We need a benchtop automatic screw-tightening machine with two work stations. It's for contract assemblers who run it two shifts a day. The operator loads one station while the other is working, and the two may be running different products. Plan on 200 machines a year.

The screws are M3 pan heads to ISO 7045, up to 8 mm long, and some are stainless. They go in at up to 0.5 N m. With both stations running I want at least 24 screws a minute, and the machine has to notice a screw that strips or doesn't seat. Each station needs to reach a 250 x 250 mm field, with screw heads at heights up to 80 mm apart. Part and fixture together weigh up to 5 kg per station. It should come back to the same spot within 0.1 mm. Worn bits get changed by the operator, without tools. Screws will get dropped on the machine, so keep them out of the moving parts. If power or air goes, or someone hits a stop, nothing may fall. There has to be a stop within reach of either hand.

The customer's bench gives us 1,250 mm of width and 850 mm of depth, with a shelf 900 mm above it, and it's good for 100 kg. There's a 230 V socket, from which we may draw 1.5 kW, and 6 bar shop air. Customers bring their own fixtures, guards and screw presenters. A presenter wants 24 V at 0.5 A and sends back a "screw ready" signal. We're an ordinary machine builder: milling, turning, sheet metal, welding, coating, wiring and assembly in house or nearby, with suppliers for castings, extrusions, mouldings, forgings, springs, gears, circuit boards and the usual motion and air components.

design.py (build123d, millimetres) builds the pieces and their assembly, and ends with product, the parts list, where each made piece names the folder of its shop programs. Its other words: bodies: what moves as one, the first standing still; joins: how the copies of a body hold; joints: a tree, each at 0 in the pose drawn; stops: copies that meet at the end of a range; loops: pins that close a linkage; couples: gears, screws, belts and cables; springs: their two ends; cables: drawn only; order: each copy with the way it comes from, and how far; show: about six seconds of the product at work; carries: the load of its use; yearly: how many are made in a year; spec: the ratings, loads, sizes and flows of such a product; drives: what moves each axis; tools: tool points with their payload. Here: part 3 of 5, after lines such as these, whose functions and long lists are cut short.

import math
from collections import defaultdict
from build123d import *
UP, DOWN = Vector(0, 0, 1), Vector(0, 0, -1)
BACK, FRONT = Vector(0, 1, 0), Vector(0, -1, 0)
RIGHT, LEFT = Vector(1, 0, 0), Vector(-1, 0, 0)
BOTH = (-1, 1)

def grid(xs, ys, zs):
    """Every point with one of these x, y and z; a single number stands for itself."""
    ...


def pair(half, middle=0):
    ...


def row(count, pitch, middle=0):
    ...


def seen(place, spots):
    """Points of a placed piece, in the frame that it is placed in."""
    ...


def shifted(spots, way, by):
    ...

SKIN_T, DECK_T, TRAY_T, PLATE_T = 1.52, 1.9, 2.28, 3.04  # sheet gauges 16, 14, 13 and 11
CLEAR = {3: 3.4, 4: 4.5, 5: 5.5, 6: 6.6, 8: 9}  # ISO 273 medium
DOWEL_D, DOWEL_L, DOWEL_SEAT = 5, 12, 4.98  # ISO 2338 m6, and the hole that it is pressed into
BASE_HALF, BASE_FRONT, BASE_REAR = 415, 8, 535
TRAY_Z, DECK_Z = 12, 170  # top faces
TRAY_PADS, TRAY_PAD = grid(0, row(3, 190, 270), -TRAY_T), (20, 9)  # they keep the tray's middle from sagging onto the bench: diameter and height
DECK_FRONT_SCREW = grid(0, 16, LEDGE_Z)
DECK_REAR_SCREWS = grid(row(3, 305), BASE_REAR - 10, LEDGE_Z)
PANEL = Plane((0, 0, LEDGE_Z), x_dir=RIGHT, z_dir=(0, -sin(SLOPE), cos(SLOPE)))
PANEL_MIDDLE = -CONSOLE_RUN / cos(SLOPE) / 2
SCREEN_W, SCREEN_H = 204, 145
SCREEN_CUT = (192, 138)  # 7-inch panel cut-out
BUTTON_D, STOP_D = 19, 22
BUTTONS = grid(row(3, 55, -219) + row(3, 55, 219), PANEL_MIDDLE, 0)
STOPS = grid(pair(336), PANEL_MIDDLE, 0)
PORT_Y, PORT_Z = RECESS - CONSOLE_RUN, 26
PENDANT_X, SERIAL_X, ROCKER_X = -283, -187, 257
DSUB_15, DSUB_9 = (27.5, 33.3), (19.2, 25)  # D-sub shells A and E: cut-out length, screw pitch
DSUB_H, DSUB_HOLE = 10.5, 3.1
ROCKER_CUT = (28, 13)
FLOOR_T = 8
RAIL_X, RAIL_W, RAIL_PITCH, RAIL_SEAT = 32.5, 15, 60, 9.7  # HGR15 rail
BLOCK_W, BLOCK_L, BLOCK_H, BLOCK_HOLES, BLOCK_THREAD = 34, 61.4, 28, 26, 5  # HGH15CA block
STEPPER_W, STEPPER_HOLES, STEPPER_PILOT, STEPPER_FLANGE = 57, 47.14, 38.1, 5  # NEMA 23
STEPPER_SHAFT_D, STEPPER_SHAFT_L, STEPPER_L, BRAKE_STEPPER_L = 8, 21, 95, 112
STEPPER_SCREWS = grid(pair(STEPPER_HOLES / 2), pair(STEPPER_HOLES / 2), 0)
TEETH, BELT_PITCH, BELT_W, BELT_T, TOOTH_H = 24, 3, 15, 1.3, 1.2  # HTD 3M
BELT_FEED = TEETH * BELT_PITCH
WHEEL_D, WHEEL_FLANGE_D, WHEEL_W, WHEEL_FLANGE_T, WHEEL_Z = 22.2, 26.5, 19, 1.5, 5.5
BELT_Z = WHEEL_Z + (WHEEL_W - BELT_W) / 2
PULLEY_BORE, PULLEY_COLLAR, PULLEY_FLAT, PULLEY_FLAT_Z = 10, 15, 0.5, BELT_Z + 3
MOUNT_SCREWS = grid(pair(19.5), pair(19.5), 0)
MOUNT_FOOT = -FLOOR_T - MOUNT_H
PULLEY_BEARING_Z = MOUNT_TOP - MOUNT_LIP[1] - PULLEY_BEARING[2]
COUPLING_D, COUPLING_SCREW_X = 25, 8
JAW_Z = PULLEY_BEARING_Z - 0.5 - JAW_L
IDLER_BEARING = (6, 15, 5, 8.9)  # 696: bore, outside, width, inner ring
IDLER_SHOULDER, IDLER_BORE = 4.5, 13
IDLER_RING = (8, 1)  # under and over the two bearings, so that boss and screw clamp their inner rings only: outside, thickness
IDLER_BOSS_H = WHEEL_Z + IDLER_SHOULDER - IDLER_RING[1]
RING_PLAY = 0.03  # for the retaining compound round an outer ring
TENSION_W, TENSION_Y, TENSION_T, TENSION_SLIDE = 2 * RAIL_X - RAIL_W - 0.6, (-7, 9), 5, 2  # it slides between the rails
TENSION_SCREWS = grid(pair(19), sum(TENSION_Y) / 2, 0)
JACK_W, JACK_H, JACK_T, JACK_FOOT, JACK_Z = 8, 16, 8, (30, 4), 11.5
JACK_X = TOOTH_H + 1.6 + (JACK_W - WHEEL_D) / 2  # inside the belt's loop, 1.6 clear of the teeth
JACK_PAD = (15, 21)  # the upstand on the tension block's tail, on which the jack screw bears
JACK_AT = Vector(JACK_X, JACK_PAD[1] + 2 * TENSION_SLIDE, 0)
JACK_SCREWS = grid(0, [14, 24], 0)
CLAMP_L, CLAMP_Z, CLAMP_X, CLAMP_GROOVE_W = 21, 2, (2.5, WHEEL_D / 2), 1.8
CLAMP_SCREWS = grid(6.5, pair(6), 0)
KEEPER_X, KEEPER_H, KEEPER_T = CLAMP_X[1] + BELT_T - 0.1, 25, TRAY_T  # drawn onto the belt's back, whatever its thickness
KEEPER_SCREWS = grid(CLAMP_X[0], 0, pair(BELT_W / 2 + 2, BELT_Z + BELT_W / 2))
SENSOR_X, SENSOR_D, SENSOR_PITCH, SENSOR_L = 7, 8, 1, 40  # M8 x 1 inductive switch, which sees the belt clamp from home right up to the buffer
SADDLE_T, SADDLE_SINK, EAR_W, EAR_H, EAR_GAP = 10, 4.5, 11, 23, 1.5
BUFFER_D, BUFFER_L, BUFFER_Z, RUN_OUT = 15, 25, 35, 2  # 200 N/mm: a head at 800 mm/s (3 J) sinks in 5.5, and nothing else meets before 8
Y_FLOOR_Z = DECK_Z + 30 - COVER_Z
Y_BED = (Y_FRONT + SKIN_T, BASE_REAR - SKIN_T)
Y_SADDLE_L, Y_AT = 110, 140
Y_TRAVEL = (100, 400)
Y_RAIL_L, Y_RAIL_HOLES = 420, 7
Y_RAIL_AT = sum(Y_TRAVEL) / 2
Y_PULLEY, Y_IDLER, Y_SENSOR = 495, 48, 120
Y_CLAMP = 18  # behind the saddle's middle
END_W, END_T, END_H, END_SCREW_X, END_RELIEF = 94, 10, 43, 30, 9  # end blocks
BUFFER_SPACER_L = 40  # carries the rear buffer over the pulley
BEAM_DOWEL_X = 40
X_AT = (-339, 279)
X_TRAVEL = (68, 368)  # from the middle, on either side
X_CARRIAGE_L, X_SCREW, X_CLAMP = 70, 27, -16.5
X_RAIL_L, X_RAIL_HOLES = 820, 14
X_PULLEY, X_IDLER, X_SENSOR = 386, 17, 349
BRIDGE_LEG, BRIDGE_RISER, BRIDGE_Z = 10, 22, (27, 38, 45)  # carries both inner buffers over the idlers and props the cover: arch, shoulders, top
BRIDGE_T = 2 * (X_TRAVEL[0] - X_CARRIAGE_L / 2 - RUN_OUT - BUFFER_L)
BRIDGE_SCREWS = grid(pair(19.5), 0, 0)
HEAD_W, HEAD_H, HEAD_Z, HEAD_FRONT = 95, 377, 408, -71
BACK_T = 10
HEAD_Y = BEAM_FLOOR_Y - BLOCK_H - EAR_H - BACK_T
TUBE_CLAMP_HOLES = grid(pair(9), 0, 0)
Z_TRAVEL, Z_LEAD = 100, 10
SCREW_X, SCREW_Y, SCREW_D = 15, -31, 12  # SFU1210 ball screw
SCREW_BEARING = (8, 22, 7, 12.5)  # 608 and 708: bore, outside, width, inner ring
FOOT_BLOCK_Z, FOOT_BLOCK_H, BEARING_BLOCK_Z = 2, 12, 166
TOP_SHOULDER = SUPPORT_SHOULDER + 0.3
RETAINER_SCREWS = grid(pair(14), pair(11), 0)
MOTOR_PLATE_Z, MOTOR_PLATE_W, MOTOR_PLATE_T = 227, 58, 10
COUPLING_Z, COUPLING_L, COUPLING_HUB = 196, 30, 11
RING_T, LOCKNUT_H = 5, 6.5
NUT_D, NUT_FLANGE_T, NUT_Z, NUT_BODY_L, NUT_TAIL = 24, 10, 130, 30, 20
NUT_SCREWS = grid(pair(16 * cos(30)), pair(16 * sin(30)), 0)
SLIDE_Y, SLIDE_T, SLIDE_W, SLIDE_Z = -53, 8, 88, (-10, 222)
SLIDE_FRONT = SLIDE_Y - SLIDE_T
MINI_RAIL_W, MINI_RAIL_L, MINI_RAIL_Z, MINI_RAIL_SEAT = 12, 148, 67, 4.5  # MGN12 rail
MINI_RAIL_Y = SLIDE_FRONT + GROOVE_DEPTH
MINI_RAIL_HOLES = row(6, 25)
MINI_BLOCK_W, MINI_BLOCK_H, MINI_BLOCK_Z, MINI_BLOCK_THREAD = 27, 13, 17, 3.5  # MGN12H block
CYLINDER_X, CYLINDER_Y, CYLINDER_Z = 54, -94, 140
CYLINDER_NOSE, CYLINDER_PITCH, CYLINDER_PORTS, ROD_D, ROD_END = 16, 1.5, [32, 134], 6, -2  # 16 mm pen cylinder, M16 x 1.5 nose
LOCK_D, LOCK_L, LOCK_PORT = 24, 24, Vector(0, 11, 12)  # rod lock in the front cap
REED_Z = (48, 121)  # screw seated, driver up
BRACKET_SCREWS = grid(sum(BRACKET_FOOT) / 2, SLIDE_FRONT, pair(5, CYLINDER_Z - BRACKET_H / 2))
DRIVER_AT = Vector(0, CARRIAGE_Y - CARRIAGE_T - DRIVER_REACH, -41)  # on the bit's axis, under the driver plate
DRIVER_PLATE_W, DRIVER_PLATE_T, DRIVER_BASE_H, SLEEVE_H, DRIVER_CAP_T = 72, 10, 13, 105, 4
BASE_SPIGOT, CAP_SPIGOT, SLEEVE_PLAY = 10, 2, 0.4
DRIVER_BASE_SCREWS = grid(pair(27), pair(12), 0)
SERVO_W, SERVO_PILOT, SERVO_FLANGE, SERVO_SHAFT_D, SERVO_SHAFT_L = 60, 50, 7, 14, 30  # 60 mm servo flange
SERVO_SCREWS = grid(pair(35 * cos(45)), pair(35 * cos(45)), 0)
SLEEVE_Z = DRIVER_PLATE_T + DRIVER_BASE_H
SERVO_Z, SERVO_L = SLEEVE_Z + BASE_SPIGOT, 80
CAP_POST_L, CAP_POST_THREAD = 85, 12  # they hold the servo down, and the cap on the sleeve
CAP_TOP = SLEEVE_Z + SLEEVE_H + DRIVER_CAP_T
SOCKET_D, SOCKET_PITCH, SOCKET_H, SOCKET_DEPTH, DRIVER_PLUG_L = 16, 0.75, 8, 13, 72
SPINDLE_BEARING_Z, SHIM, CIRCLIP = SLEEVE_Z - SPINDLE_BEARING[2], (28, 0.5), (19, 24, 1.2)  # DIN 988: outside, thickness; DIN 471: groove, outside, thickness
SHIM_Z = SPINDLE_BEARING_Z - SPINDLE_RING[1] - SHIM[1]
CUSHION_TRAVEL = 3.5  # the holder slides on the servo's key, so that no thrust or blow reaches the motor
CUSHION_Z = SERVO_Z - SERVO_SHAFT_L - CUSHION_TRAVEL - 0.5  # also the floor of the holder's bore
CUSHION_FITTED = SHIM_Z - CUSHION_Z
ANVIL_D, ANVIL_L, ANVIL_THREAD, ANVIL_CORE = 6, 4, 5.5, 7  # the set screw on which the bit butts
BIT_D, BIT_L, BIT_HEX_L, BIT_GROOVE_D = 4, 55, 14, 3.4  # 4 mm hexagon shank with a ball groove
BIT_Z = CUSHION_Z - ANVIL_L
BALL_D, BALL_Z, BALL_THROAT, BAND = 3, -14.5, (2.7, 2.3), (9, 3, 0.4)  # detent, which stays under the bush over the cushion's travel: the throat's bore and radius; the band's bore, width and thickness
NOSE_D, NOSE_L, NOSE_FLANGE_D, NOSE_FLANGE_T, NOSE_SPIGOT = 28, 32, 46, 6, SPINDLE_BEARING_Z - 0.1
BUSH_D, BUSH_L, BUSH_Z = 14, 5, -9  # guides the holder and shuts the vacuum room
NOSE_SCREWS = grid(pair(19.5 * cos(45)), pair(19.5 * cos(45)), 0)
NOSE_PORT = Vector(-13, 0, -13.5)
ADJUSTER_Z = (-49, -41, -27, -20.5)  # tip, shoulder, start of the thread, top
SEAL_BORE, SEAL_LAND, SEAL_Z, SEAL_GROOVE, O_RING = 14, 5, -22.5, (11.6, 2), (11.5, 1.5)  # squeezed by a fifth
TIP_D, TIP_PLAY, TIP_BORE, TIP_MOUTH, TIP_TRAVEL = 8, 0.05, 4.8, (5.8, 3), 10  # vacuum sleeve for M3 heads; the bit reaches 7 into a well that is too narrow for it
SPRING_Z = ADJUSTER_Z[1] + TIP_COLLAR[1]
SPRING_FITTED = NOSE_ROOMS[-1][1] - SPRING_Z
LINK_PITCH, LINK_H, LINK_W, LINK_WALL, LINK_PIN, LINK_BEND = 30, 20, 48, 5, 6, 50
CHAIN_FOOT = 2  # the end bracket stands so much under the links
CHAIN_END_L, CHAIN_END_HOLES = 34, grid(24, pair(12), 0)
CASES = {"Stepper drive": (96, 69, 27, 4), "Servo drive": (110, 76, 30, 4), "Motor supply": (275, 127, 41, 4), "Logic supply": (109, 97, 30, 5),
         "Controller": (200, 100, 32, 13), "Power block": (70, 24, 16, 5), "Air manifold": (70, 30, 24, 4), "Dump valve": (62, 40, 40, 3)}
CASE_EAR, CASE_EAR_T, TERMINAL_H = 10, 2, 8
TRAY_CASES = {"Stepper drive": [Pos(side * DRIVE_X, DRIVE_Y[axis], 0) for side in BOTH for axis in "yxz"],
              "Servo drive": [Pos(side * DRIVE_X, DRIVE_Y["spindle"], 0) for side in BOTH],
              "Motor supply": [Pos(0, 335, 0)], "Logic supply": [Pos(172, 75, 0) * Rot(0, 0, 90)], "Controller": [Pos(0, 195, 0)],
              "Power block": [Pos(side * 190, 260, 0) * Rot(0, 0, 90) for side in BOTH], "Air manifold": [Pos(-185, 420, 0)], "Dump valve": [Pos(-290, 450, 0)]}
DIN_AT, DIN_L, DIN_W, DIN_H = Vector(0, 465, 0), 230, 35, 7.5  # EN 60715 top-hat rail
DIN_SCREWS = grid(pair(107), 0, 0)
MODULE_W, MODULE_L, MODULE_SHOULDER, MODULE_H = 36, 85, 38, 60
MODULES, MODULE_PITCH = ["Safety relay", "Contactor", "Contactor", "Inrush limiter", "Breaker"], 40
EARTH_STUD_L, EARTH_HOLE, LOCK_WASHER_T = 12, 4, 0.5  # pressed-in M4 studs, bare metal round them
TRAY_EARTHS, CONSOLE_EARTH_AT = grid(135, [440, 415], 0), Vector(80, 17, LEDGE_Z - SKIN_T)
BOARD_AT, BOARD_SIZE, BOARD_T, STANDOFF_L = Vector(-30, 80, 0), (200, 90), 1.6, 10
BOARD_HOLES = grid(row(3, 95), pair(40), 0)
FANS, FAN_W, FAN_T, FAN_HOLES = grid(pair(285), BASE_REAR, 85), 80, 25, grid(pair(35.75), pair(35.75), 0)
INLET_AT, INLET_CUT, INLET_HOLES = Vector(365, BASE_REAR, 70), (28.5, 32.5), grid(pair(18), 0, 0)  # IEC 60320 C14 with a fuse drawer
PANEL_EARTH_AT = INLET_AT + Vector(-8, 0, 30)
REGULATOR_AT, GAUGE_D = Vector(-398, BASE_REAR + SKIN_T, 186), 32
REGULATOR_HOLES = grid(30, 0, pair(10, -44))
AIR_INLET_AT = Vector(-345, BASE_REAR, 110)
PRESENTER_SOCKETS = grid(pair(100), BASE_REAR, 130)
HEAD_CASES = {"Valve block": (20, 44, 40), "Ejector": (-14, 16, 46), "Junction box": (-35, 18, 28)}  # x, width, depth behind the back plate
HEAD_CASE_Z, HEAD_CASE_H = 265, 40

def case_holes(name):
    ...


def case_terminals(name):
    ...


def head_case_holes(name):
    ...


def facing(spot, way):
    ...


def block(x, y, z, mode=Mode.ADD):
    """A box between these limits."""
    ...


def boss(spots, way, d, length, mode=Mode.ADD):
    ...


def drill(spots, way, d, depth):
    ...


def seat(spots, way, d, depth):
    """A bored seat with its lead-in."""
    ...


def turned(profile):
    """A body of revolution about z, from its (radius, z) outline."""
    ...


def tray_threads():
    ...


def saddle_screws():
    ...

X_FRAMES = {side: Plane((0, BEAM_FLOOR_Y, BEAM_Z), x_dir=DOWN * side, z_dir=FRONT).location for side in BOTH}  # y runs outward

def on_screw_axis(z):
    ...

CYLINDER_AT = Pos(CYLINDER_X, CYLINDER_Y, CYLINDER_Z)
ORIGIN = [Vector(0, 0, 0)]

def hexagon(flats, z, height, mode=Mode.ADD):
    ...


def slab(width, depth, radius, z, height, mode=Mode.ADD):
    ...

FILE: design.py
def make_cap_post():
    with BuildPart() as post:
        hexagon(8, 0, CAP_POST_L)
        drill(ORIGIN, UP, 5, CAP_POST_THREAD)
        drill([UP * CAP_POST_L], DOWN, 5, CAP_POST_THREAD)
    return post.part


def make_round_socket():
    r = SOCKET_D / 2
    with BuildPart() as socket:
        turned([(0, -SOCKET_DEPTH), (6.5, -SOCKET_DEPTH), (6.5, -10), (r, -10), (r, 0), (10, 0), (10, 0.8), (r, 0.8), (r, SOCKET_H), (0, SOCKET_H)])
    return socket.part


def make_plug_ring():
    with BuildPart() as ring:
        turned([(SOCKET_D / 2, -7), (9.5, -7), (9.5, 6), (0, 6), (0, 0), (SOCKET_D / 2, 0)])
    return ring.part


def make_plug_boot():
    with BuildPart() as boot:
        turned([(0, 6), (9, 6), (9, 30), (7.5, 36), (5, DRIVER_PLUG_L - 6), (0, DRIVER_PLUG_L - 6)])
    return boot.part


PULLEY_SCREW_WAYS, PULLEY_SCREW_AT = (RIGHT, FRONT), UP * WHEEL_W / 2


def toothed_wheel():
    with BuildSketch() as section:
        Circle(WHEEL_D / 2)
        with PolarLocations(WHEEL_D / 2 - 0.25, TEETH):
            Circle(0.95, mode=Mode.SUBTRACT)
    extrude(section.sketch, WHEEL_W)
    boss(grid(0, 0, [0, WHEEL_W - WHEEL_FLANGE_T]), UP, WHEEL_FLANGE_D, WHEEL_FLANGE_T)


def make_pulley():
    with BuildPart() as pulley:
        toothed_wheel()
        drill(ORIGIN, UP, PULLEY_BORE + 0.02, WHEEL_W)
        for way in PULLEY_SCREW_WAYS:
            drill([PULLEY_SCREW_AT], way, 4, WHEEL_D)
    return pulley.part


def make_idler():
    """Toothed like the pulley, on two 696 bearings"""
    with BuildPart() as idler:
        toothed_wheel()
        drill(ORIGIN, UP, IDLER_BORE, WHEEL_W)
        seat(grid(0, 0, WHEEL_W), DOWN, IDLER_BEARING[1] + RING_PLAY, WHEEL_W - IDLER_SHOULDER)
    return idler.part


def make_belt(centres):
    """The belt's back; its teeth stand TOOTH_H inside it, in the grooves of pulley, idler and clamp"""
    with BuildPart() as belt:
        with BuildSketch():
            SlotCenterToCenter(centres, WHEEL_D + 2 * BELT_T, rotation=90)
            SlotCenterToCenter(centres, WHEEL_D, rotation=90, mode=Mode.SUBTRACT)
        extrude(amount=BELT_W)
    return belt.part


def make_home_sensor():
    with BuildPart() as sensor:
        turned([(0, 0), (SENSOR_D / 2, 0), (SENSOR_D / 2, 6 - SENSOR_L), (3, 5 - SENSOR_L), (3, -SENSOR_L), (0, -SENSOR_L)])
    return sensor.part


UPPER_BEARING_Z = BEARING_BLOCK_Z + TOP_SHOULDER
LOCKNUT_Z = UPPER_BEARING_Z + 2 * SCREW_BEARING[2]


def make_ball_screw():
    journal, track = SCREW_BEARING[0] / 2, SCREW_D / 2
    low, high, clip = FOOT_BLOCK_Z + SCREW_BEARING[2], UPPER_BEARING_Z, FOOT_BLOCK_Z - 0.75
    with BuildPart() as screw:
        turned([(0, 0), (journal, 0), (journal, clip), (3, clip), (3, FOOT_BLOCK_Z), (journal, FOOT_BLOCK_Z), (journal, low), (track, low),
                (track, high), (journal, high), (journal, LOCKNUT_Z + 10), (3, LOCKNUT_Z + 10), (3, COUPLING_Z + 12), (0, COUPLING_Z + 12)])
    return screw.part


def make_ball_nut():
    with BuildPart() as nut:
        with BuildSketch():
            Circle(20)
            Rectangle(40, 30, mode=Mode.INTERSECT)
        extrude(amount=NUT_FLANGE_T)
        boss(ORIGIN, DOWN, NUT_D, NUT_BODY_L)
        drill(grid(0, 0, NUT_FLANGE_T), DOWN, SCREW_D + 0.1, NUT_FLANGE_T + NUT_BODY_L)
        drill(NUT_SCREWS, UP, CLEAR[4], NUT_FLANGE_T)
    return nut.part

def make_locknut():
    with BuildPart() as nut:
        boss(ORIGIN, UP, 11.5, LOCKNUT_H)
        hexagon(12, 3.2, LOCKNUT_H - 3.2)
        drill(ORIGIN, UP, SCREW_BEARING[0], LOCKNUT_H)
    return nut.part


def make_coupling(length, hub, lower_bore):
    r = COUPLING_D / 2
    with BuildPart() as coupling:
        turned([(0, 0), (r, 0), (r, hub), (r - 1.5, hub), (r - 1.5, length - hub), (r, length - hub), (r, length), (0, length)])
        drill(ORIGIN, UP, lower_bore, length)
        drill([UP * length], DOWN, STEPPER_SHAFT_D, length / 2)
        for z in (0, length - hub):
            block((0, r), pair(0.5), (z, z + hub), Mode.SUBTRACT)
            drill(grid(COUPLING_SCREW_X, -5, z + hub / 2), FRONT, 5.5, r)
    return coupling.part


def make_cylinder():
    """Pen cylinder with a rod lock in its front cap and a stroke adjuster at its tail."""
    with BuildPart() as cylinder:
        nose, bore = CYLINDER_NOSE / 2, ROD_D / 2 + 0.05
        turned([(bore, -CYLINDER_NOSE), (nose, -CYLINDER_NOSE), (nose, 0), (LOCK_D / 2, 0), (LOCK_D / 2, LOCK_L), (10, LOCK_L), (10, 40), (8.7, 40), (8.7, 126), (10, 126), (10, 190), (4, 190), (4, 212),
                (0, 212), (0, 130), (bore, 130)])
        for z in CYLINDER_PORTS:
            drill(grid(0, -9.5, z), FRONT, 9, 2)
            drill(grid(0, -9.5, z), BACK, 5, 5)
        drill([LOCK_PORT], BACK, 9, 2)
        drill([LOCK_PORT], FRONT, 5, 5)
    return cylinder.part


def make_piston_rod():
    with BuildPart() as rod:
        boss(grid(0, 0, ROD_END - CYLINDER_Z), UP, ROD_D, CYLINDER_Z - ROD_END + 25)
    return rod.part


ELBOW_OUTLET = Vector(16, 0, 9)


def make_elbow():
    """M5 push-in elbow for 4 mm tube."""
    with BuildPart() as elbow:
        turned([(0, -4), (2.5, -4), (2.5, 0), (4.2, 0), (4.2, 14), (0, 14)])
        boss(grid(0, 0, ELBOW_OUTLET.Z), RIGHT, 8, ELBOW_OUTLET.X)
    return elbow.part


def make_reed_switch():
    with BuildPart() as switch:
        boss(ORIGIN, UP, 19, 6)
        block(pair(3), (8, 14), (-5, 17))
        drill(grid(0, 0, -5), UP, 17.4, 22)
    return switch.part


def make_tube_clamp():
    with BuildPart() as clamp:
        slab(26, 10, 2, 0, 9)
        drill(TUBE_CLAMP_HOLES, UP, CLEAR[3], 9)
        drill(grid(0, -5, 5), BACK, 4.4, 10)
    return clamp.part


def make_bit():
    tip = BIT_Z - BIT_L
    with BuildPart() as bit:
        turned([(0, tip), (0.5, tip), (BIT_D / 2, tip + 3), (BIT_D / 2, BIT_Z - BIT_HEX_L), (0, BIT_Z - BIT_HEX_L)])
        with BuildSketch(Plane.XY.offset(BIT_Z)):
            RegularPolygon(BIT_D / 2, 6, major_radius=False, rotation=30)
        extrude(amount=-BIT_HEX_L)
        with Locations((0, 0, BALL_Z)):
            Torus((BIT_GROOVE_D + BALL_D) / 2, BALL_D / 2, mode=Mode.SUBTRACT)
        with PolarLocations(1.8 * math.sqrt(2), 4, 45, rotate=False):
            block(pair(1.4), pair(1.4), (tip, tip + 5), Mode.SUBTRACT)
    return bit.part


def chain_cheeks(length, socket, pin):
    """Two side plates along x: outer leaves with a hole at x = 0, inner leaves with a pin at x = length."""
    leaf, r = LINK_WALL / 2, LINK_H / 2 - 0.1
    for side in BOTH:
        outer, middle, inner = (side * (LINK_W / 2 - k * leaf) for k in range(3))
        block((r + 0.4 if socket else 0, length - (r + 0.4 if pin else 0)), (inner, outer), pair(LINK_H / 2))
        if socket:
            block((0, r + 1), (middle + side * 0.1, outer), pair(r))
            boss(grid(0, outer, 0), FRONT * side, 2 * r, leaf - 0.1)
            drill(grid(0, outer, 0), FRONT * side, LINK_PIN + 0.2, leaf)
        if pin:
            block((length - r - 1, length), (inner, middle - side * 0.1), pair(r))
            boss(grid(length, inner, 0), BACK * side, 2 * r, leaf - 0.1)
            boss(grid(length, inner, 0), BACK * side, LINK_PIN, LINK_WALL)


def make_chain_link():
    with BuildPart() as link:
        chain_cheeks(LINK_PITCH, True, True)
        for side in BOTH:
            block(pair(4.5, LINK_PITCH / 2), pair(LINK_W / 2), (side * (LINK_H / 2 - 2), side * LINK_H / 2))
    return link.part


def make_chain_end(moving):
    """The moving end has the holes, the fixed end the pins; each has a foot for two screws."""
    foot = (12, CHAIN_END_L) if moving else (0, CHAIN_END_L - 12)
    with BuildPart() as end:
        chain_cheeks(CHAIN_END_L, moving, not moving)
        face, way = (LINK_H / 2, DOWN) if moving else (-LINK_H / 2, UP)
        sole = face if moving else face - CHAIN_FOOT
        block(foot, pair(LINK_W / 2), (sole, face + 2 * way.Z))
        drill([Vector(spot.X if moving else CHAIN_END_L - spot.X, spot.Y, sole) for spot in CHAIN_END_HOLES], way, CLEAR[3], 2 + CHAIN_FOOT)
    return end.part


SCREEN_DEPTH, SCREEN_BEZEL, SCREEN_GLASS = 34, 5, (156, 90)
SCREEN_CLIP_SCREW = 6
SCREEN_CLIPS = [Pos(side * (SCREEN_CUT[0] / 2 - 0.5), y, -SKIN_T) * Rot(0, 0, 90 - 90 * side) for side in BOTH for y in pair(45)]


def make_screen():
    with BuildPart() as screen:
        slab(SCREEN_W, SCREEN_H, 6, 0, SCREEN_BEZEL)
        chamfer(screen.edges().group_by(Axis.Z)[-1], 1.5)
        slab(SCREEN_CUT[0] - 1, SCREEN_CUT[1] - 1, 3, 0, -SCREEN_DEPTH)
        slab(*SCREEN_GLASS, 1, SCREEN_BEZEL, -2, Mode.SUBTRACT)
        with Locations(*SCREEN_CLIPS):
            block((-3, 0), pair(4), (-12, -8), Mode.SUBTRACT)
    return screen.part


def make_screen_glass():
    with BuildPart() as glass:
        slab(*SCREEN_GLASS, 1, SCREEN_BEZEL - 2, 1)
    return glass.part


def make_screen_clip():
    with BuildPart() as clip:
        block((-3, 10), pair(4), (-12, -8))
        drill(grid(SCREEN_CLIP_SCREW, 0, 0), DOWN, 4, 12)
    return clip.part


BUTTON_DEPTH, STOP_DEPTH = 30, 42


def make_button():
    r = BUTTON_D / 2
    with BuildPart() as button:
        turned([(0, -BUTTON_DEPTH), (7, -BUTTON_DEPTH), (7, -20), (r, -20), (r, 0), (11, 0), (11, 0.6), (9, 2), (7.8, 2), (7.8, 1), (7.4, 1), (7.4, 2), (0, 2)])
    return button.part


def make_stop_body():
    r = STOP_D / 2
    with BuildPart() as body:
        turned([(0, -STOP_DEPTH), (9, -STOP_DEPTH), (9, -16), (r, -16), (r, 0), (13, 0), (13, 5), (9, 7), (9, 12), (0, 12)])
    return body.part


def make_stop_knob():
    with BuildPart() as knob:
        turned([(0, 12), (12, 12), (15.5, 14), (15.5, 24), (0, 24)])
        fillet(knob.edges().group_by(Axis.Z)[-1], 6)
    return knob.part


def make_dsub(shell):
    """Its flange lies behind the panel; z points out."""
    length, screws = shell
    with BuildPart() as socket:
        slab(screws + 6, 12.5, 1, 0, -3)
        slab(length - 1, DSUB_H - 1.5, 2.8, -12, 12 + TRAY_T + 3)
        drill(grid(pair(screws / 2), 0, 0), DOWN, 3, 3)
    return socket.part


ROCKER_DEPTH = 20


def make_rocker():
    width, height = ROCKER_CUT
    with BuildPart() as rocker:
        slab(width + 4, height + 4, 1, 0, 2)
        block(pair(width / 2 - 0.1), pair(height / 2 - 0.1), (-ROCKER_DEPTH, 0))
        with BuildSketch(Plane.XZ):
            Polygon((-12, 2), (12, 2), (12, 6), (0, 3.5), (-12, 3), align=None)
            Polygon((-width / 2 - 0.6, -TRAY_T), (-width / 2 + 0.1, -9), (width / 2 - 0.1, -9), (width / 2 + 0.6, -TRAY_T), align=None)
        extrude(amount=5, both=True)
    return rocker.part


INLET_DEPTH = 45


def make_inlet():
    """Its flange lies behind the panel; z points in."""
    with BuildPart() as inlet:
        slab(44, 36, 4, 0, 4)
        slab(INLET_CUT[0] - 0.6, INLET_CUT[1] - 0.6, 2, -4, INLET_DEPTH + 4)
        block(pair(12), pair(8, 6), (-4, 12), Mode.SUBTRACT)
        block(pair(12), pair(4.5, -9.5), (-5, -4))
        for x, y in ((-7, 4), (7, 4), (0, 8)):
            block(pair(1, x), pair(2, y), (-1, 12))
        drill(INLET_HOLES, UP, 3, 4)
    return inlet.part


def make_fan():
    with BuildPart() as fan:
        slab(FAN_W, FAN_W, 4, 0, FAN_T)
        drill(ORIGIN, UP, FAN_W - 4, FAN_T)
        boss(grid(0, 0, 2), UP, 32, FAN_T - 2)
        with PolarLocations(0, 4, 45):
            block((0, FAN_W / 2), pair(1.5), (FAN_T - 2, FAN_T))
        with Locations((0, 0, 11)), PolarLocations(25, 7):
            Box(22, 18, 1.2, rotation=(45, 0, 0))
        drill(FAN_HOLES, UP, CLEAR[4], FAN_T)
    return fan.part


REGULATOR_Y = 42
REGULATOR_OUTLET = Vector(32, REGULATOR_Y, 0)


def make_regulator():
    """Filter-regulator on its wall bracket: knob above, bowl below, 8 mm push-in fittings at both sides."""
    with BuildPart() as regulator:
        block(pair(20), pair(20, REGULATOR_Y), pair(18))
        boss(grid(0, REGULATOR_Y, 18), UP, 28, 42)
        boss(grid(0, REGULATOR_Y, -18), DOWN, 34, 62)
        boss(grid(0, REGULATOR_Y, -80), DOWN, 10, 14)
        boss(grid(-REGULATOR_OUTLET.X, REGULATOR_Y, 0), RIGHT, 14, 2 * REGULATOR_OUTLET.X)
        block((-2, 37), (0, 2), (-62, -18))
        block((-2, 20), (0, REGULATOR_Y - 18), (-20, -18))
        block((-2, 20), (REGULATOR_Y - 20, REGULATOR_Y - 18), (-20, -16))
        drill(REGULATOR_HOLES, BACK, CLEAR[4], 2)
    return regulator.part


def make_gauge():
    with BuildPart() as gauge:
        turned([(0, 0), (5, 0), (5, 5), (GAUGE_D / 2, 5), (GAUGE_D / 2, 20), (GAUGE_D / 2 - 2, 20), (GAUGE_D / 2 - 2, 18), (0, 18)])
    return gauge.part


def make_case(name):
    """A cased unit with two ears, and a row of sockets along the rear of its top."""
    width, depth, height, count = CASES[name]
    with BuildPart() as case:
        block(pair(width / 2), pair(depth / 2), (0, height))
        block(pair(width / 2 + CASE_EAR), pair(depth / 2), (0, CASE_EAR_T))
        drill(case_holes(name), UP, CLEAR[4], CASE_EAR_T)
        if depth > 60:
            with Locations(*grid(row(int(width / 9) - 1, 9), -10, height)):
                Box(4, depth - 36, 6, mode=Mode.SUBTRACT)
        with Locations(*case_terminals(name)):
            Box(11, 10, TERMINAL_H, align=(Align.CENTER, Align.CENTER, Align.MAX))
    return case.part


def make_head_case(name):
    x, width, depth = HEAD_CASES[name]
    with BuildPart() as case:
        block(pair(width / 2), (0, depth), pair(HEAD_CASE_H / 2))
        block(pair(width / 2), (0, CASE_EAR_T), pair(HEAD_CASE_H / 2 + 8))
        if name == "Valve block":
            block(pair(1), (12, depth), pair(HEAD_CASE_H / 2), Mode.SUBTRACT)
            boss(grid(12, depth, 0), BACK, 12, 12)  # the thrust regulator's knob
        drill(seen(Pos(-x, -BACK_T, -HEAD_CASE_Z), head_case_holes(name)), BACK, CLEAR[3], CASE_EAR_T)
    return case.part


def make_din_rail():
    with BuildPart() as rail:
        block(pair(DIN_L / 2), pair(13.5), (0, DIN_H))
        block(pair(DIN_L / 2), pair(DIN_W / 2), (DIN_H - 1, DIN_H))
        block(pair(DIN_L / 2), pair(12.5), (1, DIN_H), Mode.SUBTRACT)
        drill(DIN_SCREWS, UP, CLEAR[4], 1)
    return rail.part


def make_din_module():
    with BuildPart() as module:
        block(pair(MODULE_W / 2), pair(MODULE_L / 2), (-4, MODULE_SHOULDER))
        block(pair(MODULE_W / 2), pair(22.5), (0, MODULE_H))
        block(pair(MODULE_W / 2), pair(DIN_W / 2), (-1, 0), Mode.SUBTRACT)
        block(pair(MODULE_W / 2), pair(DIN_W / 2 - 0.6), (-4, 0), Mode.SUBTRACT)
        block(pair(12), pair(4), (MODULE_H, MODULE_H + 4))
    return module.part


# ======================================== Placing, in the order of assembly ========================================

places, bodies = defaultdict(list), defaultdict(list, frame=[])
joins, joints, couples, drives, loops, stops, springs, tools = [], [], [], [], [], [], [], []
HERE = Location()


def xyz(vector):
    return [round(v, 3) for v in vector]


class Stage:
    """A sub-assembly: what is fitted, where, and from which side. Places and ways are in its own frame."""

    def __init__(self, frame=HERE, body="frame"):
        self.frame, self.body, self.steps = frame, body, []

    def point(self, spot):
        return xyz(seen(self.frame, [spot])[0])

    def way(self, vector):
        return xyz(seen(self.frame, [vector])[0] - self.frame.position)

    def copy(self, piece, place=HERE, body=None):
        places[piece].append(self.frame * place)
        name = f"{piece}-{len(places[piece])}"
        bodies[body or self.body].append(name)
        return name

    def put(self, names, side=None, travel=40):
        """From that side, or out of its place by a list of straight moves."""
        way_in = {"path": [self.way(move) for move in side]} if isinstance(side, list) else {"from": self.way(side), "travel": travel} if side else {}
        self.steps.append({"put": names, **way_in})
        return names[0] if len(names) == 1 else names

    def fit(self, piece, place=HERE, side=None, travel=40, body=None):
        return self.put([self.copy(piece, at, body) for at in (place if isinstance(place, list) else [place])], side, travel)

    def screws(self, piece, spots, side, body=None):
        """Screws whose heads bear at the spots and look toward that side."""
        return self.fit(piece, [facing(spot, side) for spot in spots], side, int(piece.rpartition("x")[2]) + 3, body)

    def clinch(self, d, sheet, spots, side):
        for spot in spots:
            joins.append([self.fit(f"Clinch nut M{d}", facing(spot, side), side, 5), sheet, "press"])

    def dowels(self, host, spots, side, out=DOWEL_L / 2):
        """Pressed into the host's face at the spots, and standing so far out toward that side."""
        for spot in spots:
            joins.append([self.fit("Dowel", facing(spot + side * (out - DOWEL_L), side), side, DOWEL_L), host, "press"])

    def take(self, name, group, side, travel=40):
        self.steps.append({"group": name, "steps": group.steps})
        self.put(["@" + name], side, travel)

    def joint(self, name, kind, on, spot, axis, **more):
        joints.append({"name": name, "type": kind, "on": on, "moves": name, "at": self.point(spot), "axis": self.way(axis), **more})


def bearing(stage, name, place, side, travel, inner_body, outer_body):
    return stage.put([stage.copy(f"Inner ring {name}", place, inner_body), stage.copy(f"Outer ring {name}", place, outer_body)], side, travel)


def pulley_drive(frame, turning, fixed):
    """The pulley's own shaft and bearing, coupled to the motor."""
    unit, journal, flange = Stage(frame), Stage(frame, turning), Pos(0, 0, MOUNT_FOOT)
    housing, spindle = unit.fit("Pulley housing"), journal.fit("Pulley shaft")
    inner, outer = bearing(journal, "3001", Pos(0, 0, PULLEY_BEARING_Z), DOWN, 25, turning, fixed)
    joins.extend([[inner, spindle, "glue"], [outer, housing, "glue"]])  # retaining compound
    unit.take(f"{turning} shaft", journal, DOWN, 70)
    coupling = unit.fit("Jaw coupling", Pos(0, 0, JAW_Z), DOWN, 35, turning)
    case, shaft = unit.put([unit.copy("Stepper motor", flange), unit.copy("Stepper shaft", flange, turning)], DOWN, 25)
    joins.extend([[coupling, spindle, "clamp"], [coupling, shaft, "clamp"]])
    unit.screws("Cap screw M4x12", shifted(STEPPER_SCREWS, UP, MOUNT_FOOT - STEPPER_FLANGE), DOWN)
    return unit, [case, shaft]


def belt_drive(stage, axis, carriage_at, travel, pulley, idler, sensor, belt_piece, clamp_at, fixed="frame"):
    """Motor, pulley, idler, belt and home switch on a bed; returns the carriage, still to be fitted."""
    stage.fit("Home sensor", Pos(SENSOR_X, sensor, CLAMP_Z - 1), DOWN, 45)
    stage.fit("Thin nut M8x1", facing((SENSOR_X, sensor, -FLOOR_T), DOWN), DOWN, 35)
    unit, motor = pulley_drive(stage.frame * Pos(0, pulley, 0) * Rot(0, 0, 180 * axis.startswith("y")), f"{axis} pulley", fixed)
    stage.take(f"{axis} motor", unit, DOWN, 70)
    stage.screws("Button screw M4x16", shifted(MOUNT_SCREWS, BACK, pulley), UP)

    jack = Pos(JACK_AT + BACK * idler)
    stage.fit("Jack block", jack, UP)
    stage.screws("Button screw M4x10", seen(jack * Pos(0, 0, JACK_FOOT[1]), JACK_SCREWS), UP)
    stage.fit("Tension block", Pos(0, idler, 0), UP)  # set once and locked, so it counts as frame
    stage.fit("Idler ring", Pos(0, idler, IDLER_BOSS_H), UP)

    loop = Stage(stage.frame, axis)  # the belt gets its wheels and its clamp on the bench; the set screws are tightened once it is on
    driving, roller = Stage(unit.frame * Pos(0, 0, WHEEL_Z), f"{axis} pulley"), Stage(stage.frame * Pos(0, idler, WHEEL_Z), f"{axis} idler")
    driving.steps = roller.steps = loop.steps
    wheel = driving.fit("Pulley")
    for way in PULLEY_SCREW_WAYS:
        driving.screws("Set screw M4x5", [PULLEY_SCREW_AT + way * (PULLEY_BORE / 2 - PULLEY_FLAT + 5)], way)
    rim = roller.fit("Idler", HERE, UP)
    for k in range(2):
        inner, outer = bearing(roller, "696", Pos(0, 0, IDLER_SHOULDER + k * IDLER_BEARING[2]), UP, 20, fixed, f"{axis} idler")
        joins.append([outer, rim, "glue"])  # retaining compound
    belt, at = loop.copy(belt_piece, Pos(0, (pulley + idler) / 2, BELT_Z), fixed), Pos(0, carriage_at + clamp_at, 0)
    loop.steps.append({"put": [belt], "in_place": "wound"})
    clamp = loop.fit("Belt clamp", at, UP, 25)
    loop.fit("Belt keeper", at * Pos(KEEPER_X, 0, BELT_Z + BELT_W / 2) * Rot(0, 90, 0), RIGHT, 10)
    loop.screws("Button screw M3x12", seen(at, KEEPER_SCREWS), LEFT)
    stage.take(f"{axis} belt", loop, UP)
    over = WHEEL_Z + IDLER_SHOULDER + 2 * IDLER_BEARING[2]
    stage.fit("Idler ring", Pos(0, idler, over), UP)
    stage.screws("Button screw M6x20", grid(0, idler, over + IDLER_RING[1]), UP)
    stage.screws("Cap screw M4x20", grid(JACK_X, idler + JACK_PAD[1] + 20, JACK_Z), BACK)
    stage.screws("Button screw M4x12", seen(Pos(0, idler, TENSION_T), TENSION_SCREWS), UP)

    carriage = Stage(stage.frame * Pos(0, carriage_at, BLOCK_H), axis)
    along = round(sum(stage.way(BACK)))  # the axes count toward +x and +y
    reach = sorted(along * (end - carriage_at) for end in travel)
    stage.joint(axis, "slide", fixed, Vector(RAIL_X, carriage_at, RAIL_W / 2), BACK * along, range=reach)
    stage.joint(f"{axis} pulley", "hinge", fixed, Vector(0, pulley, BELT_Z), UP * along)
    stage.joint(f"{axis} idler", "hinge", fixed, Vector(0, idler, BELT_Z), UP * along)
    couples.append({"follows": f"{axis} pulley", "drive": axis, "ratio": 360 / BELT_FEED, "between": [wheel, clamp], "belt": belt})
    couples.append({"follows": f"{axis} idler", "drive": f"{axis} pulley", "between": [rim, wheel], "belt": belt})
    drives.append({"joint": axis, "by": motor, "rated": 100, "peak": 170, "speed": 800})  # 1.15 and 2 N m on a pitch radius of 11.46
    return carriage


def fit_rails(stage, piece, holes, middle):
    stage.fit(piece, [Pos(x, middle, 0) for x in pair(RAIL_X)], UP)
    stage.screws("Cap screw M4x16", grid(pair(RAIL_X), row(holes, RAIL_PITCH, middle), RAIL_SEAT), UP)


def fit_carriage(stage, piece, carriage, clamp_at):
    """It comes down on the rail blocks and the belt clamp, and is screwed to them from above."""
    carriage.steps = stage.steps
    carriage.fit(piece, HERE, UP)
    carriage.screws("Cap screw M4x10", shifted(saddle_screws(), UP, SADDLE_T - SADDLE_SINK), UP)
    carriage.screws("Cap screw M4x12", seen(Pos(0, clamp_at, SADDLE_T - SADDLE_SINK), CLAMP_SCREWS), UP)


def y_unit(n, x):
    unit = Stage(Pos(x, 0, Y_FLOOR_Z))
    unit.fit("Y bed")
    fit_rails(unit, "Y rail", Y_RAIL_HOLES, Y_RAIL_AT)
    unit.fit("Rail block", [Pos(rail, Y_AT, 0) for rail in pair(RAIL_X)], FRONT, 130, f"y{n}")
    saddle = belt_drive(unit, f"y{n}", Y_AT, Y_TRAVEL, Y_PULLEY, Y_IDLER, Y_SENSOR, "Y belt", Y_CLAMP)
    ends = [Y_BED[0] + END_T / 2, Y_BED[1] - END_T / 2]
    unit.fit("Y end block", [Pos(0, y, 0) for y in ends], UP)
    unit.screws("Cap screw M5x16", grid(pair(END_SCREW_X), ends, -FLOOR_T), DOWN)
    unit.fit("Buffer spacer", facing((0, Y_BED[1] - END_T, BUFFER_Z), FRONT), FRONT, 12)
    for y, way in ((Y_BED[0] + END_T, BACK), (Y_BED[1] - END_T - BUFFER_SPACER_L, FRONT)):
        unit.fit("Buffer", facing((0, y, BUFFER_Z), way), way, 8)
    tools.append({"on": f"Y saddle-{n}", "at": saddle.point(UP * EAR_H), "payload_kg": 5})
    return unit, saddle


def console():
    group = Stage()
    face = group.fit("Console face")
    for cheek, side in (("Left cheek", LEFT), ("Right cheek", RIGHT)):
        joins.append([group.fit(cheek, HERE, side), face, "weld"])  # TIG, ground flush
    group.clinch(4, face, shifted(DECK_FRONT_SCREW, DOWN, SKIN_T), DOWN)
    earth_point(group, face, SKIN_T, CONSOLE_EARTH_AT, DOWN)
    out, panel = PANEL.z_dir, PANEL.location
    middle = panel * Pos(0, PANEL_MIDDLE, 0)
    group.put([group.copy("Screen", middle), group.copy("Screen glass", middle)], out)
    for clip in SCREEN_CLIPS:
        group.fit("Screen clip", middle * clip, RIGHT if clip.position.X > 0 else LEFT, 5)
        group.screws("Cap screw M4x16", seen(middle * clip, grid(SCREEN_CLIP_SCREW, 0, -16)), -out)
    group.fit("Button", [panel * Pos(spot) for spot in BUTTONS], out)
    group.fit("Button nut", [panel * Pos(spot + DOWN * (SKIN_T + 3)) for spot in BUTTONS], -out, 30)
    for spot in STOPS:
        group.put([group.copy("Stop switch", panel * Pos(spot)), group.copy("Stop knob", panel * Pos(spot))], out, 50)
    group.fit("Stop nut", [panel * Pos(spot + DOWN * (SKIN_T + 4)) for spot in STOPS], -out, 42)
    return group


def earth_point(stage, sheet, t, spot, side):
    """A stud pressed through the sheet, with its toothed washer and nut on that side."""
    joins.append([stage.fit("Earth stud", facing(spot - side * t, side), -side, 20), sheet, "press"])
    stage.fit("Lock washer", facing(spot, side), side, 15)
    stage.fit("Nut M4", facing(spot + side * LOCK_WASHER_T, side), side, 15)


def rear_panel():
    group = Stage()
    panel = group.fit("Rear panel", Pos(0, BASE_REAR, 0))
    group.clinch(4, panel, shifted(DECK_REAR_SCREWS, DOWN, SKIN_T), DOWN)
    group.clinch(4, panel, seen(Pos(REGULATOR_AT + FRONT * SKIN_T), REGULATOR_HOLES), FRONT)
    earth_point(group, panel, SKIN_T, PANEL_EARTH_AT, FRONT)
    inward = Rot(90, 0, 0)
    group.fit("Fan", [Pos(spot) * inward for spot in FANS], FRONT)
    corners = [spot for fan in FANS for spot in seen(Pos(fan) * inward, FAN_HOLES)]
    group.screws("Button screw M4x30", shifted(corners, BACK, SKIN_T), BACK)
    group.fit("Nut M4", [facing(spot, FRONT) for spot in shifted(corners, FRONT, FAN_T)], FRONT, 10)
    group.fit("Mains inlet", Pos(INLET_AT) * inward, FRONT)
    group.screws("Button screw M3x6", seen(Pos(INLET_AT + BACK * SKIN_T), INLET_HOLES), BACK)
    joins.append([group.fit("Sheet grommet", facing(AIR_INLET_AT + BACK * SKIN_T, BACK), BACK, 10), panel, "snap"])
    group.fit("Presenter socket", [facing(spot + BACK * SKIN_T, BACK) for spot in PRESENTER_SOCKETS], BACK, 20)
    group.fit("Socket nut", [facing(spot, FRONT) for spot in PRESENTER_SOCKETS], FRONT, 15)
    return group


def tray():
    group = Stage(Pos(0, 0, TRAY_Z))
    sheet = group.fit("Tray")
    for post in group.fit("Standoff M3x10", [Pos(spot + DOWN * TRAY_T) for spot in seen(Pos(BOARD_AT), BOARD_HOLES)], DOWN, 15):
        joins.append([post, sheet, "press"])
    group.clinch(4, sheet, shifted(tray_threads(), DOWN, TRAY_T), DOWN)
    for pad in group.fit("Tray pad", [facing(spot, DOWN) for spot in TRAY_PADS], DOWN, 15):
        joins.append([pad, sheet, "glue"])
    for spot in TRAY_EARTHS:
        earth_point(group, sheet, TRAY_T, spot, UP)
    board = Pos(BOARD_AT + UP * (STANDOFF_L - TRAY_T))
    group.fit("IO board", board, UP)
    group.screws("Button screw M3x6", seen(board * Pos(0, 0, BOARD_T), BOARD_HOLES), UP)
    for name, spots in TRAY_CASES.items():
        group.fit(name, spots, UP)
    group.screws("Button screw M4x6", shifted(tray_threads()[:-2], UP, CASE_EAR_T), UP)
    rail = group.fit("DIN rail", Pos(DIN_AT), UP)
    group.screws("Button screw M4x6", seen(Pos(DIN_AT + UP), DIN_SCREWS), UP)
    for name, x in zip(MODULES, row(len(MODULES), MODULE_PITCH)):
        joins.append([group.fit(name, Pos(DIN_AT + Vector(x, 0, DIN_H)), UP, 10), rail, "snap"])
    for name, x, (length, screws) in (("Pendant port", PENDANT_X, DSUB_15), ("Serial port", SERIAL_X, DSUB_9)):
        group.fit(name, Pos(x, PORT_Y + TRAY_T, PORT_Z - TRAY_Z) * Rot(90, 0, 0), BACK, 20)
        group.screws("Cap screw M3x6", grid(pair(screws / 2, x), PORT_Y, PORT_Z - TRAY_Z), FRONT)
    joins.append([group.fit("Mains switch", Pos(ROCKER_X, PORT_Y, PORT_Z - TRAY_Z) * Rot(90, 0, 0), FRONT, 25), sheet, "snap"])
    return group


def beam():
    group = Stage(X_FRAMES[1])
    core = group.fit("Beam")
    fit_rails(group, "X rail", X_RAIL_HOLES, 0)
    for n, side in enumerate(BOTH, 1):
        half = Stage(X_FRAMES[side])
        half.steps, at = group.steps, abs(X_AT[n - 1])
        half.dowels(core, grid(pair(BEAM_DOWEL_X), BASE_HALF, -FLOOR_T / 2), BACK)
        carriage = belt_drive(half, f"x{n}", at, X_TRAVEL, X_PULLEY, X_IDLER, X_SENSOR, "X belt", X_CLAMP)
        half.fit("Rail block", [Pos(rail, at, 0) for rail in pair(RAIL_X)], BACK, X_RAIL_L / 2 + BLOCK_L - at, f"x{n}")
        fit_carriage(half, "X carriage", carriage, X_CLAMP)
    group.fit("Stop bridge", HERE, UP, 50)
    group.screws("Cap screw M5x45", shifted(BRIDGE_SCREWS, UP, BRIDGE_Z[1]), UP)
    for side in BOTH:
        group.fit("Buffer", facing((0, side * BRIDGE_T / 2, BUFFER_Z), BACK * side), BACK * side, 8)
    return group


def head_frame(n):
    return Pos(X_AT[n - 1], HEAD_Y, HEAD_Z)


def ball_screw(n):
    """The ball screw with its nut and both bearing blocks."""
    fixed, turning, sliding = f"x{n}", f"z{n} screw", f"z{n}"
    group = Stage(head_frame(n) * on_screw_axis(0), fixed)
    screw, nut = group.put([group.copy("Ball screw", body=turning), group.copy("Ball nut", Pos(0, 0, NUT_Z) * Rot(180, 0, 0), sliding)])
    group.fit("Nut housing", Pos(0, 0, NUT_Z), UP, COUPLING_Z + 15 - NUT_Z, sliding)
    group.screws("Button screw M4x16", shifted(NUT_SCREWS, UP, NUT_Z - NUT_FLANGE_T), DOWN, sliding)

    top = Stage(group.frame, fixed)
    housing = top.fit("Bearing block", Pos(0, 0, BEARING_BLOCK_Z))
    joins.append([top.fit("Buffer ring", Pos(0, 0, BEARING_BLOCK_Z - RING_T), DOWN), housing, "glue"])
    for k in range(2):
        bearing(top, "708", Pos(0, 0, UPPER_BEARING_Z + k * SCREW_BEARING[2]), UP, 20, turning, fixed)
    top.fit("Bearing retainer", Pos(0, 0, LOCKNUT_Z), UP)
    top.screws("Button screw M3x8", shifted(RETAINER_SCREWS, UP, LOCKNUT_Z + PLATE_T), UP)
    group.take(f"z{n} top bearing", top, UP, 55)
    group.fit("Locknut", Pos(0, 0, LOCKNUT_Z), UP, 30, turning)

    foot = Stage(group.frame, fixed)
    housing = foot.fit("Foot block", Pos(0, 0, FOOT_BLOCK_Z))
    joins.append([foot.fit("Buffer ring", Pos(0, 0, FOOT_BLOCK_Z + FOOT_BLOCK_H), UP), housing, "glue"])
    inner, outer = bearing(foot, "608", Pos(0, 0, FOOT_BLOCK_Z), DOWN, 15, turning, fixed)
    joins.append([outer, housing, "glue"])  # retaining compound
    group.take(f"z{n} foot bearing", foot, DOWN, 25)
    joins.append([group.fit("E-clip", Pos(0, 0, FOOT_BLOCK_Z - 0.7), LEFT, 12, turning), screw, "snap"])
    couples.append({"follows": turning, "drive": sliding, "ratio": -360 / Z_LEAD, "between": [screw, nut], "unit": True})
    return group, screw


def bit_spindle(frame, fixed, turning, sliding):
    """Holder, cushion spring and bearing; returns them with the spring and the outer ring."""
    group = Stage(frame, sliding)
    holder = group.fit("Bit holder")
    group.fit(f"Set screw M{ANVIL_D}x{ANVIL_L}", Pos(0, 0, CUSHION_Z), UP, 35)
    group.fit("Detent ball", Pos((BIT_GROOVE_D + BALL_D) / 2, 0, BALL_Z), RIGHT, 6)
    joins.append([group.fit("Detent band", Pos(0, 0, BALL_Z - BAND[1] / 2), DOWN, 6), holder, "snap"])
    spring = group.fit("Cushion spring", Pos(0, 0, CUSHION_Z), UP, 30, turning)
    group.fit("Shim", Pos(0, 0, SHIM_Z), UP, 15, turning)
    group.fit("Spindle ring", Pos(0, 0, SHIM_Z + SHIM[1]), UP, 15, turning)
    inner, outer = bearing(group, "6804", Pos(0, 0, SPINDLE_BEARING_Z), UP, 15, turning, fixed)
    joins.append([group.fit("Circlip", Pos(0, 0, SLEEVE_Z), UP, 5), holder, "snap"])
    return group, spring, outer

def driver(n):
    """Spindle, nose and servo on the driver plate; the base is screwed down once the nose has centred it."""
    body, spindle, cushion, tip = f"float{n}", f"spindle{n}", f"cushion{n}", f"sleeve{n}"
    group = Stage(head_frame(n) * Pos(DRIVER_AT), body)
    group.fit("Driver plate")
    base = group.fit("Driver base", Pos(0, 0, DRIVER_PLATE_T), UP)
    cartridge, cushion_spring, outer = bit_spindle(group.frame, body, spindle, cushion)
    group.take(f"spindle {n}", cartridge, DOWN, 30)
    joins.append([outer, base, "glue"])  # retaining compound
    guide = Stage(group.frame, body)
    nose = guide.fit("Nose body")
    joins.append([guide.fit("Bush", Pos(0, 0, BUSH_Z), UP, 30), nose, "press"])
    group.take(f"nose {n}", guide, DOWN, 40)
    group.screws("Cap screw M3x12", shifted(NOSE_SCREWS, DOWN, NOSE_FLANGE_T), DOWN)
    group.screws("Cap screw M4x20", DRIVER_BASE_SCREWS, DOWN)

    flange = Pos(0, 0, SERVO_Z) * Rot(180, 0, 0)
    group.screws("Set screw M5x25", shifted(SERVO_SCREWS, UP, SERVO_Z + 16), UP)
    case, shaft = group.put([group.copy("Servo motor", flange), group.copy("Servo shaft", flange, spindle)], UP, 50)
    group.fit("Cap post", [Pos(spot) for spot in shifted(SERVO_SCREWS, UP, SERVO_Z + SERVO_FLANGE)], UP, 85)
    group.fit("Driver sleeve", Pos(0, 0, SLEEVE_Z), UP, 125)
    cap = Stage(group.frame * Pos(0, 0, CAP_TOP), body)
    cap.fit("Driver cap", Pos(0, 0, -DRIVER_CAP_T))
    cap.fit("Driver socket", HERE, UP, 20)
    cap.fit("Socket nut", facing(DOWN * (DRIVER_CAP_T + CAP_SPIGOT), DOWN), DOWN, 15)
    group.take(f"cap {n}", cap, UP, 25)
    group.screws("Button screw M5x16", shifted(SERVO_SCREWS, UP, CAP_TOP), UP)
    socket = Pos(0, 0, CAP_TOP + SOCKET_H)
    group.put([group.copy("Plug ring", socket), group.copy("Plug boot", socket)], UP, 12)

    group.fit("Vacuum elbow", vacuum_elbow(), LEFT, 8)
    spring = group.fit("Sleeve spring", Pos(0, 0, SPRING_Z), DOWN, 45)
    sleeve = group.fit("Vacuum sleeve", HERE, DOWN, 40, tip)
    mouth = Stage(group.frame, body)
    adjuster = mouth.fit("Nose adjuster")  # set once and locked, so it has no joint of its own
    mouth.fit("Adjuster nut", facing(DOWN * NOSE_L, DOWN), UP, 20)
    mouth.steps.append({"put": [mouth.copy("O-ring", Pos(0, 0, SEAL_Z))], "in_place": "opened"})
    group.take(f"adjuster {n}", mouth, DOWN, 45)
    bit = group.fit("Bit", HERE, DOWN, 60, cushion)
    group.steps[-1]["aside"] = {f"Detent ball-{n}": xyz(RIGHT * (BIT_D - BIT_GROOVE_D) / 2)}

    group.joint(spindle, "hinge", body, Vector(0, 0, SERVO_Z), DOWN)
    group.joint(cushion, "slide", spindle, Vector(0, 0, SPINDLE_BEARING_Z), UP, range=[0, CUSHION_TRAVEL])
    springs.append({"copy": cushion_spring, "from": [spindle, group.point(UP * (CUSHION_Z + CUSHION_FITTED))], "to": [cushion, group.point(UP * CUSHION_Z)]})
    group.joint(tip, "slide", body, Vector(0, 0, ADJUSTER_Z[1]), UP, range=[0, TIP_TRAVEL])
    stops.extend([{"joint": tip, "at": 0, "between": [sleeve, adjuster]}, {"joint": tip, "at": TIP_TRAVEL, "between": [sleeve, nose]}])
    springs.append({"copy": spring, "from": [body, group.point(UP * (SPRING_Z + SPRING_FITTED))], "to": [tip, group.point(UP * SPRING_Z)]})
    drives.append({"joint": spindle, "by": [case, shaft], "rated": 0.64, "peak": 1.9, "speed": 18000})
    tools.append({"on": bit, "at": group.point(UP * (BIT_Z - BIT_L)), "payload_kg": 3})
    return group


def vacuum_elbow():
    return Plane(NOSE_PORT, x_dir=BACK, z_dir=LEFT).location


def cylinder_elbows():
    """Lift, press, and the release of the rod lock."""
    ports = [Plane((0, -9.5, z), x_dir=way, z_dir=FRONT) for z, way in zip(CYLINDER_PORTS, (RIGHT + UP * 2, UP))]
    return [CYLINDER_AT * port.location for port in ports + [Plane(LOCK_PORT, x_dir=UP, z_dir=BACK)]]


Z_MOTOR_AT = on_screw_axis(MOTOR_PLATE_Z + MOTOR_PLATE_T) * Rot(0, 180, 0)
REEDS_AT = [CYLINDER_AT * Pos(0, 0, z) * Rot(0, 0, -90) * Rot(0, 180 * k, 0) for k, z in enumerate(REED_Z)]
ON_PLATE = Rot(90, 0, 0)  # stands a rail or a block on a face that looks forward


def z_slide(n):
    """The slide with the float rail and the cylinder's bracket."""
    group = Stage(head_frame(n), f"z{n}")
    group.fit("Z slide", Pos(0, SLIDE_FRONT, 0))
    group.fit("Cylinder bracket", CYLINDER_AT, FRONT)
    group.screws("Cap screw M4x16", shifted(BRACKET_SCREWS, BACK, SLIDE_T), BACK)
    group.fit("Float rail", Pos(0, MINI_RAIL_Y, MINI_RAIL_Z) * ON_PLATE, FRONT)
    group.screws("Cap screw M3x10", grid(0, MINI_RAIL_Y - MINI_RAIL_SEAT, [MINI_RAIL_Z + z for z in MINI_RAIL_HOLES]), FRONT)
    group.fit("Float block", Pos(0, MINI_RAIL_Y, MINI_BLOCK_Z) * ON_PLATE, DOWN, 55, f"float{n}")
    return group
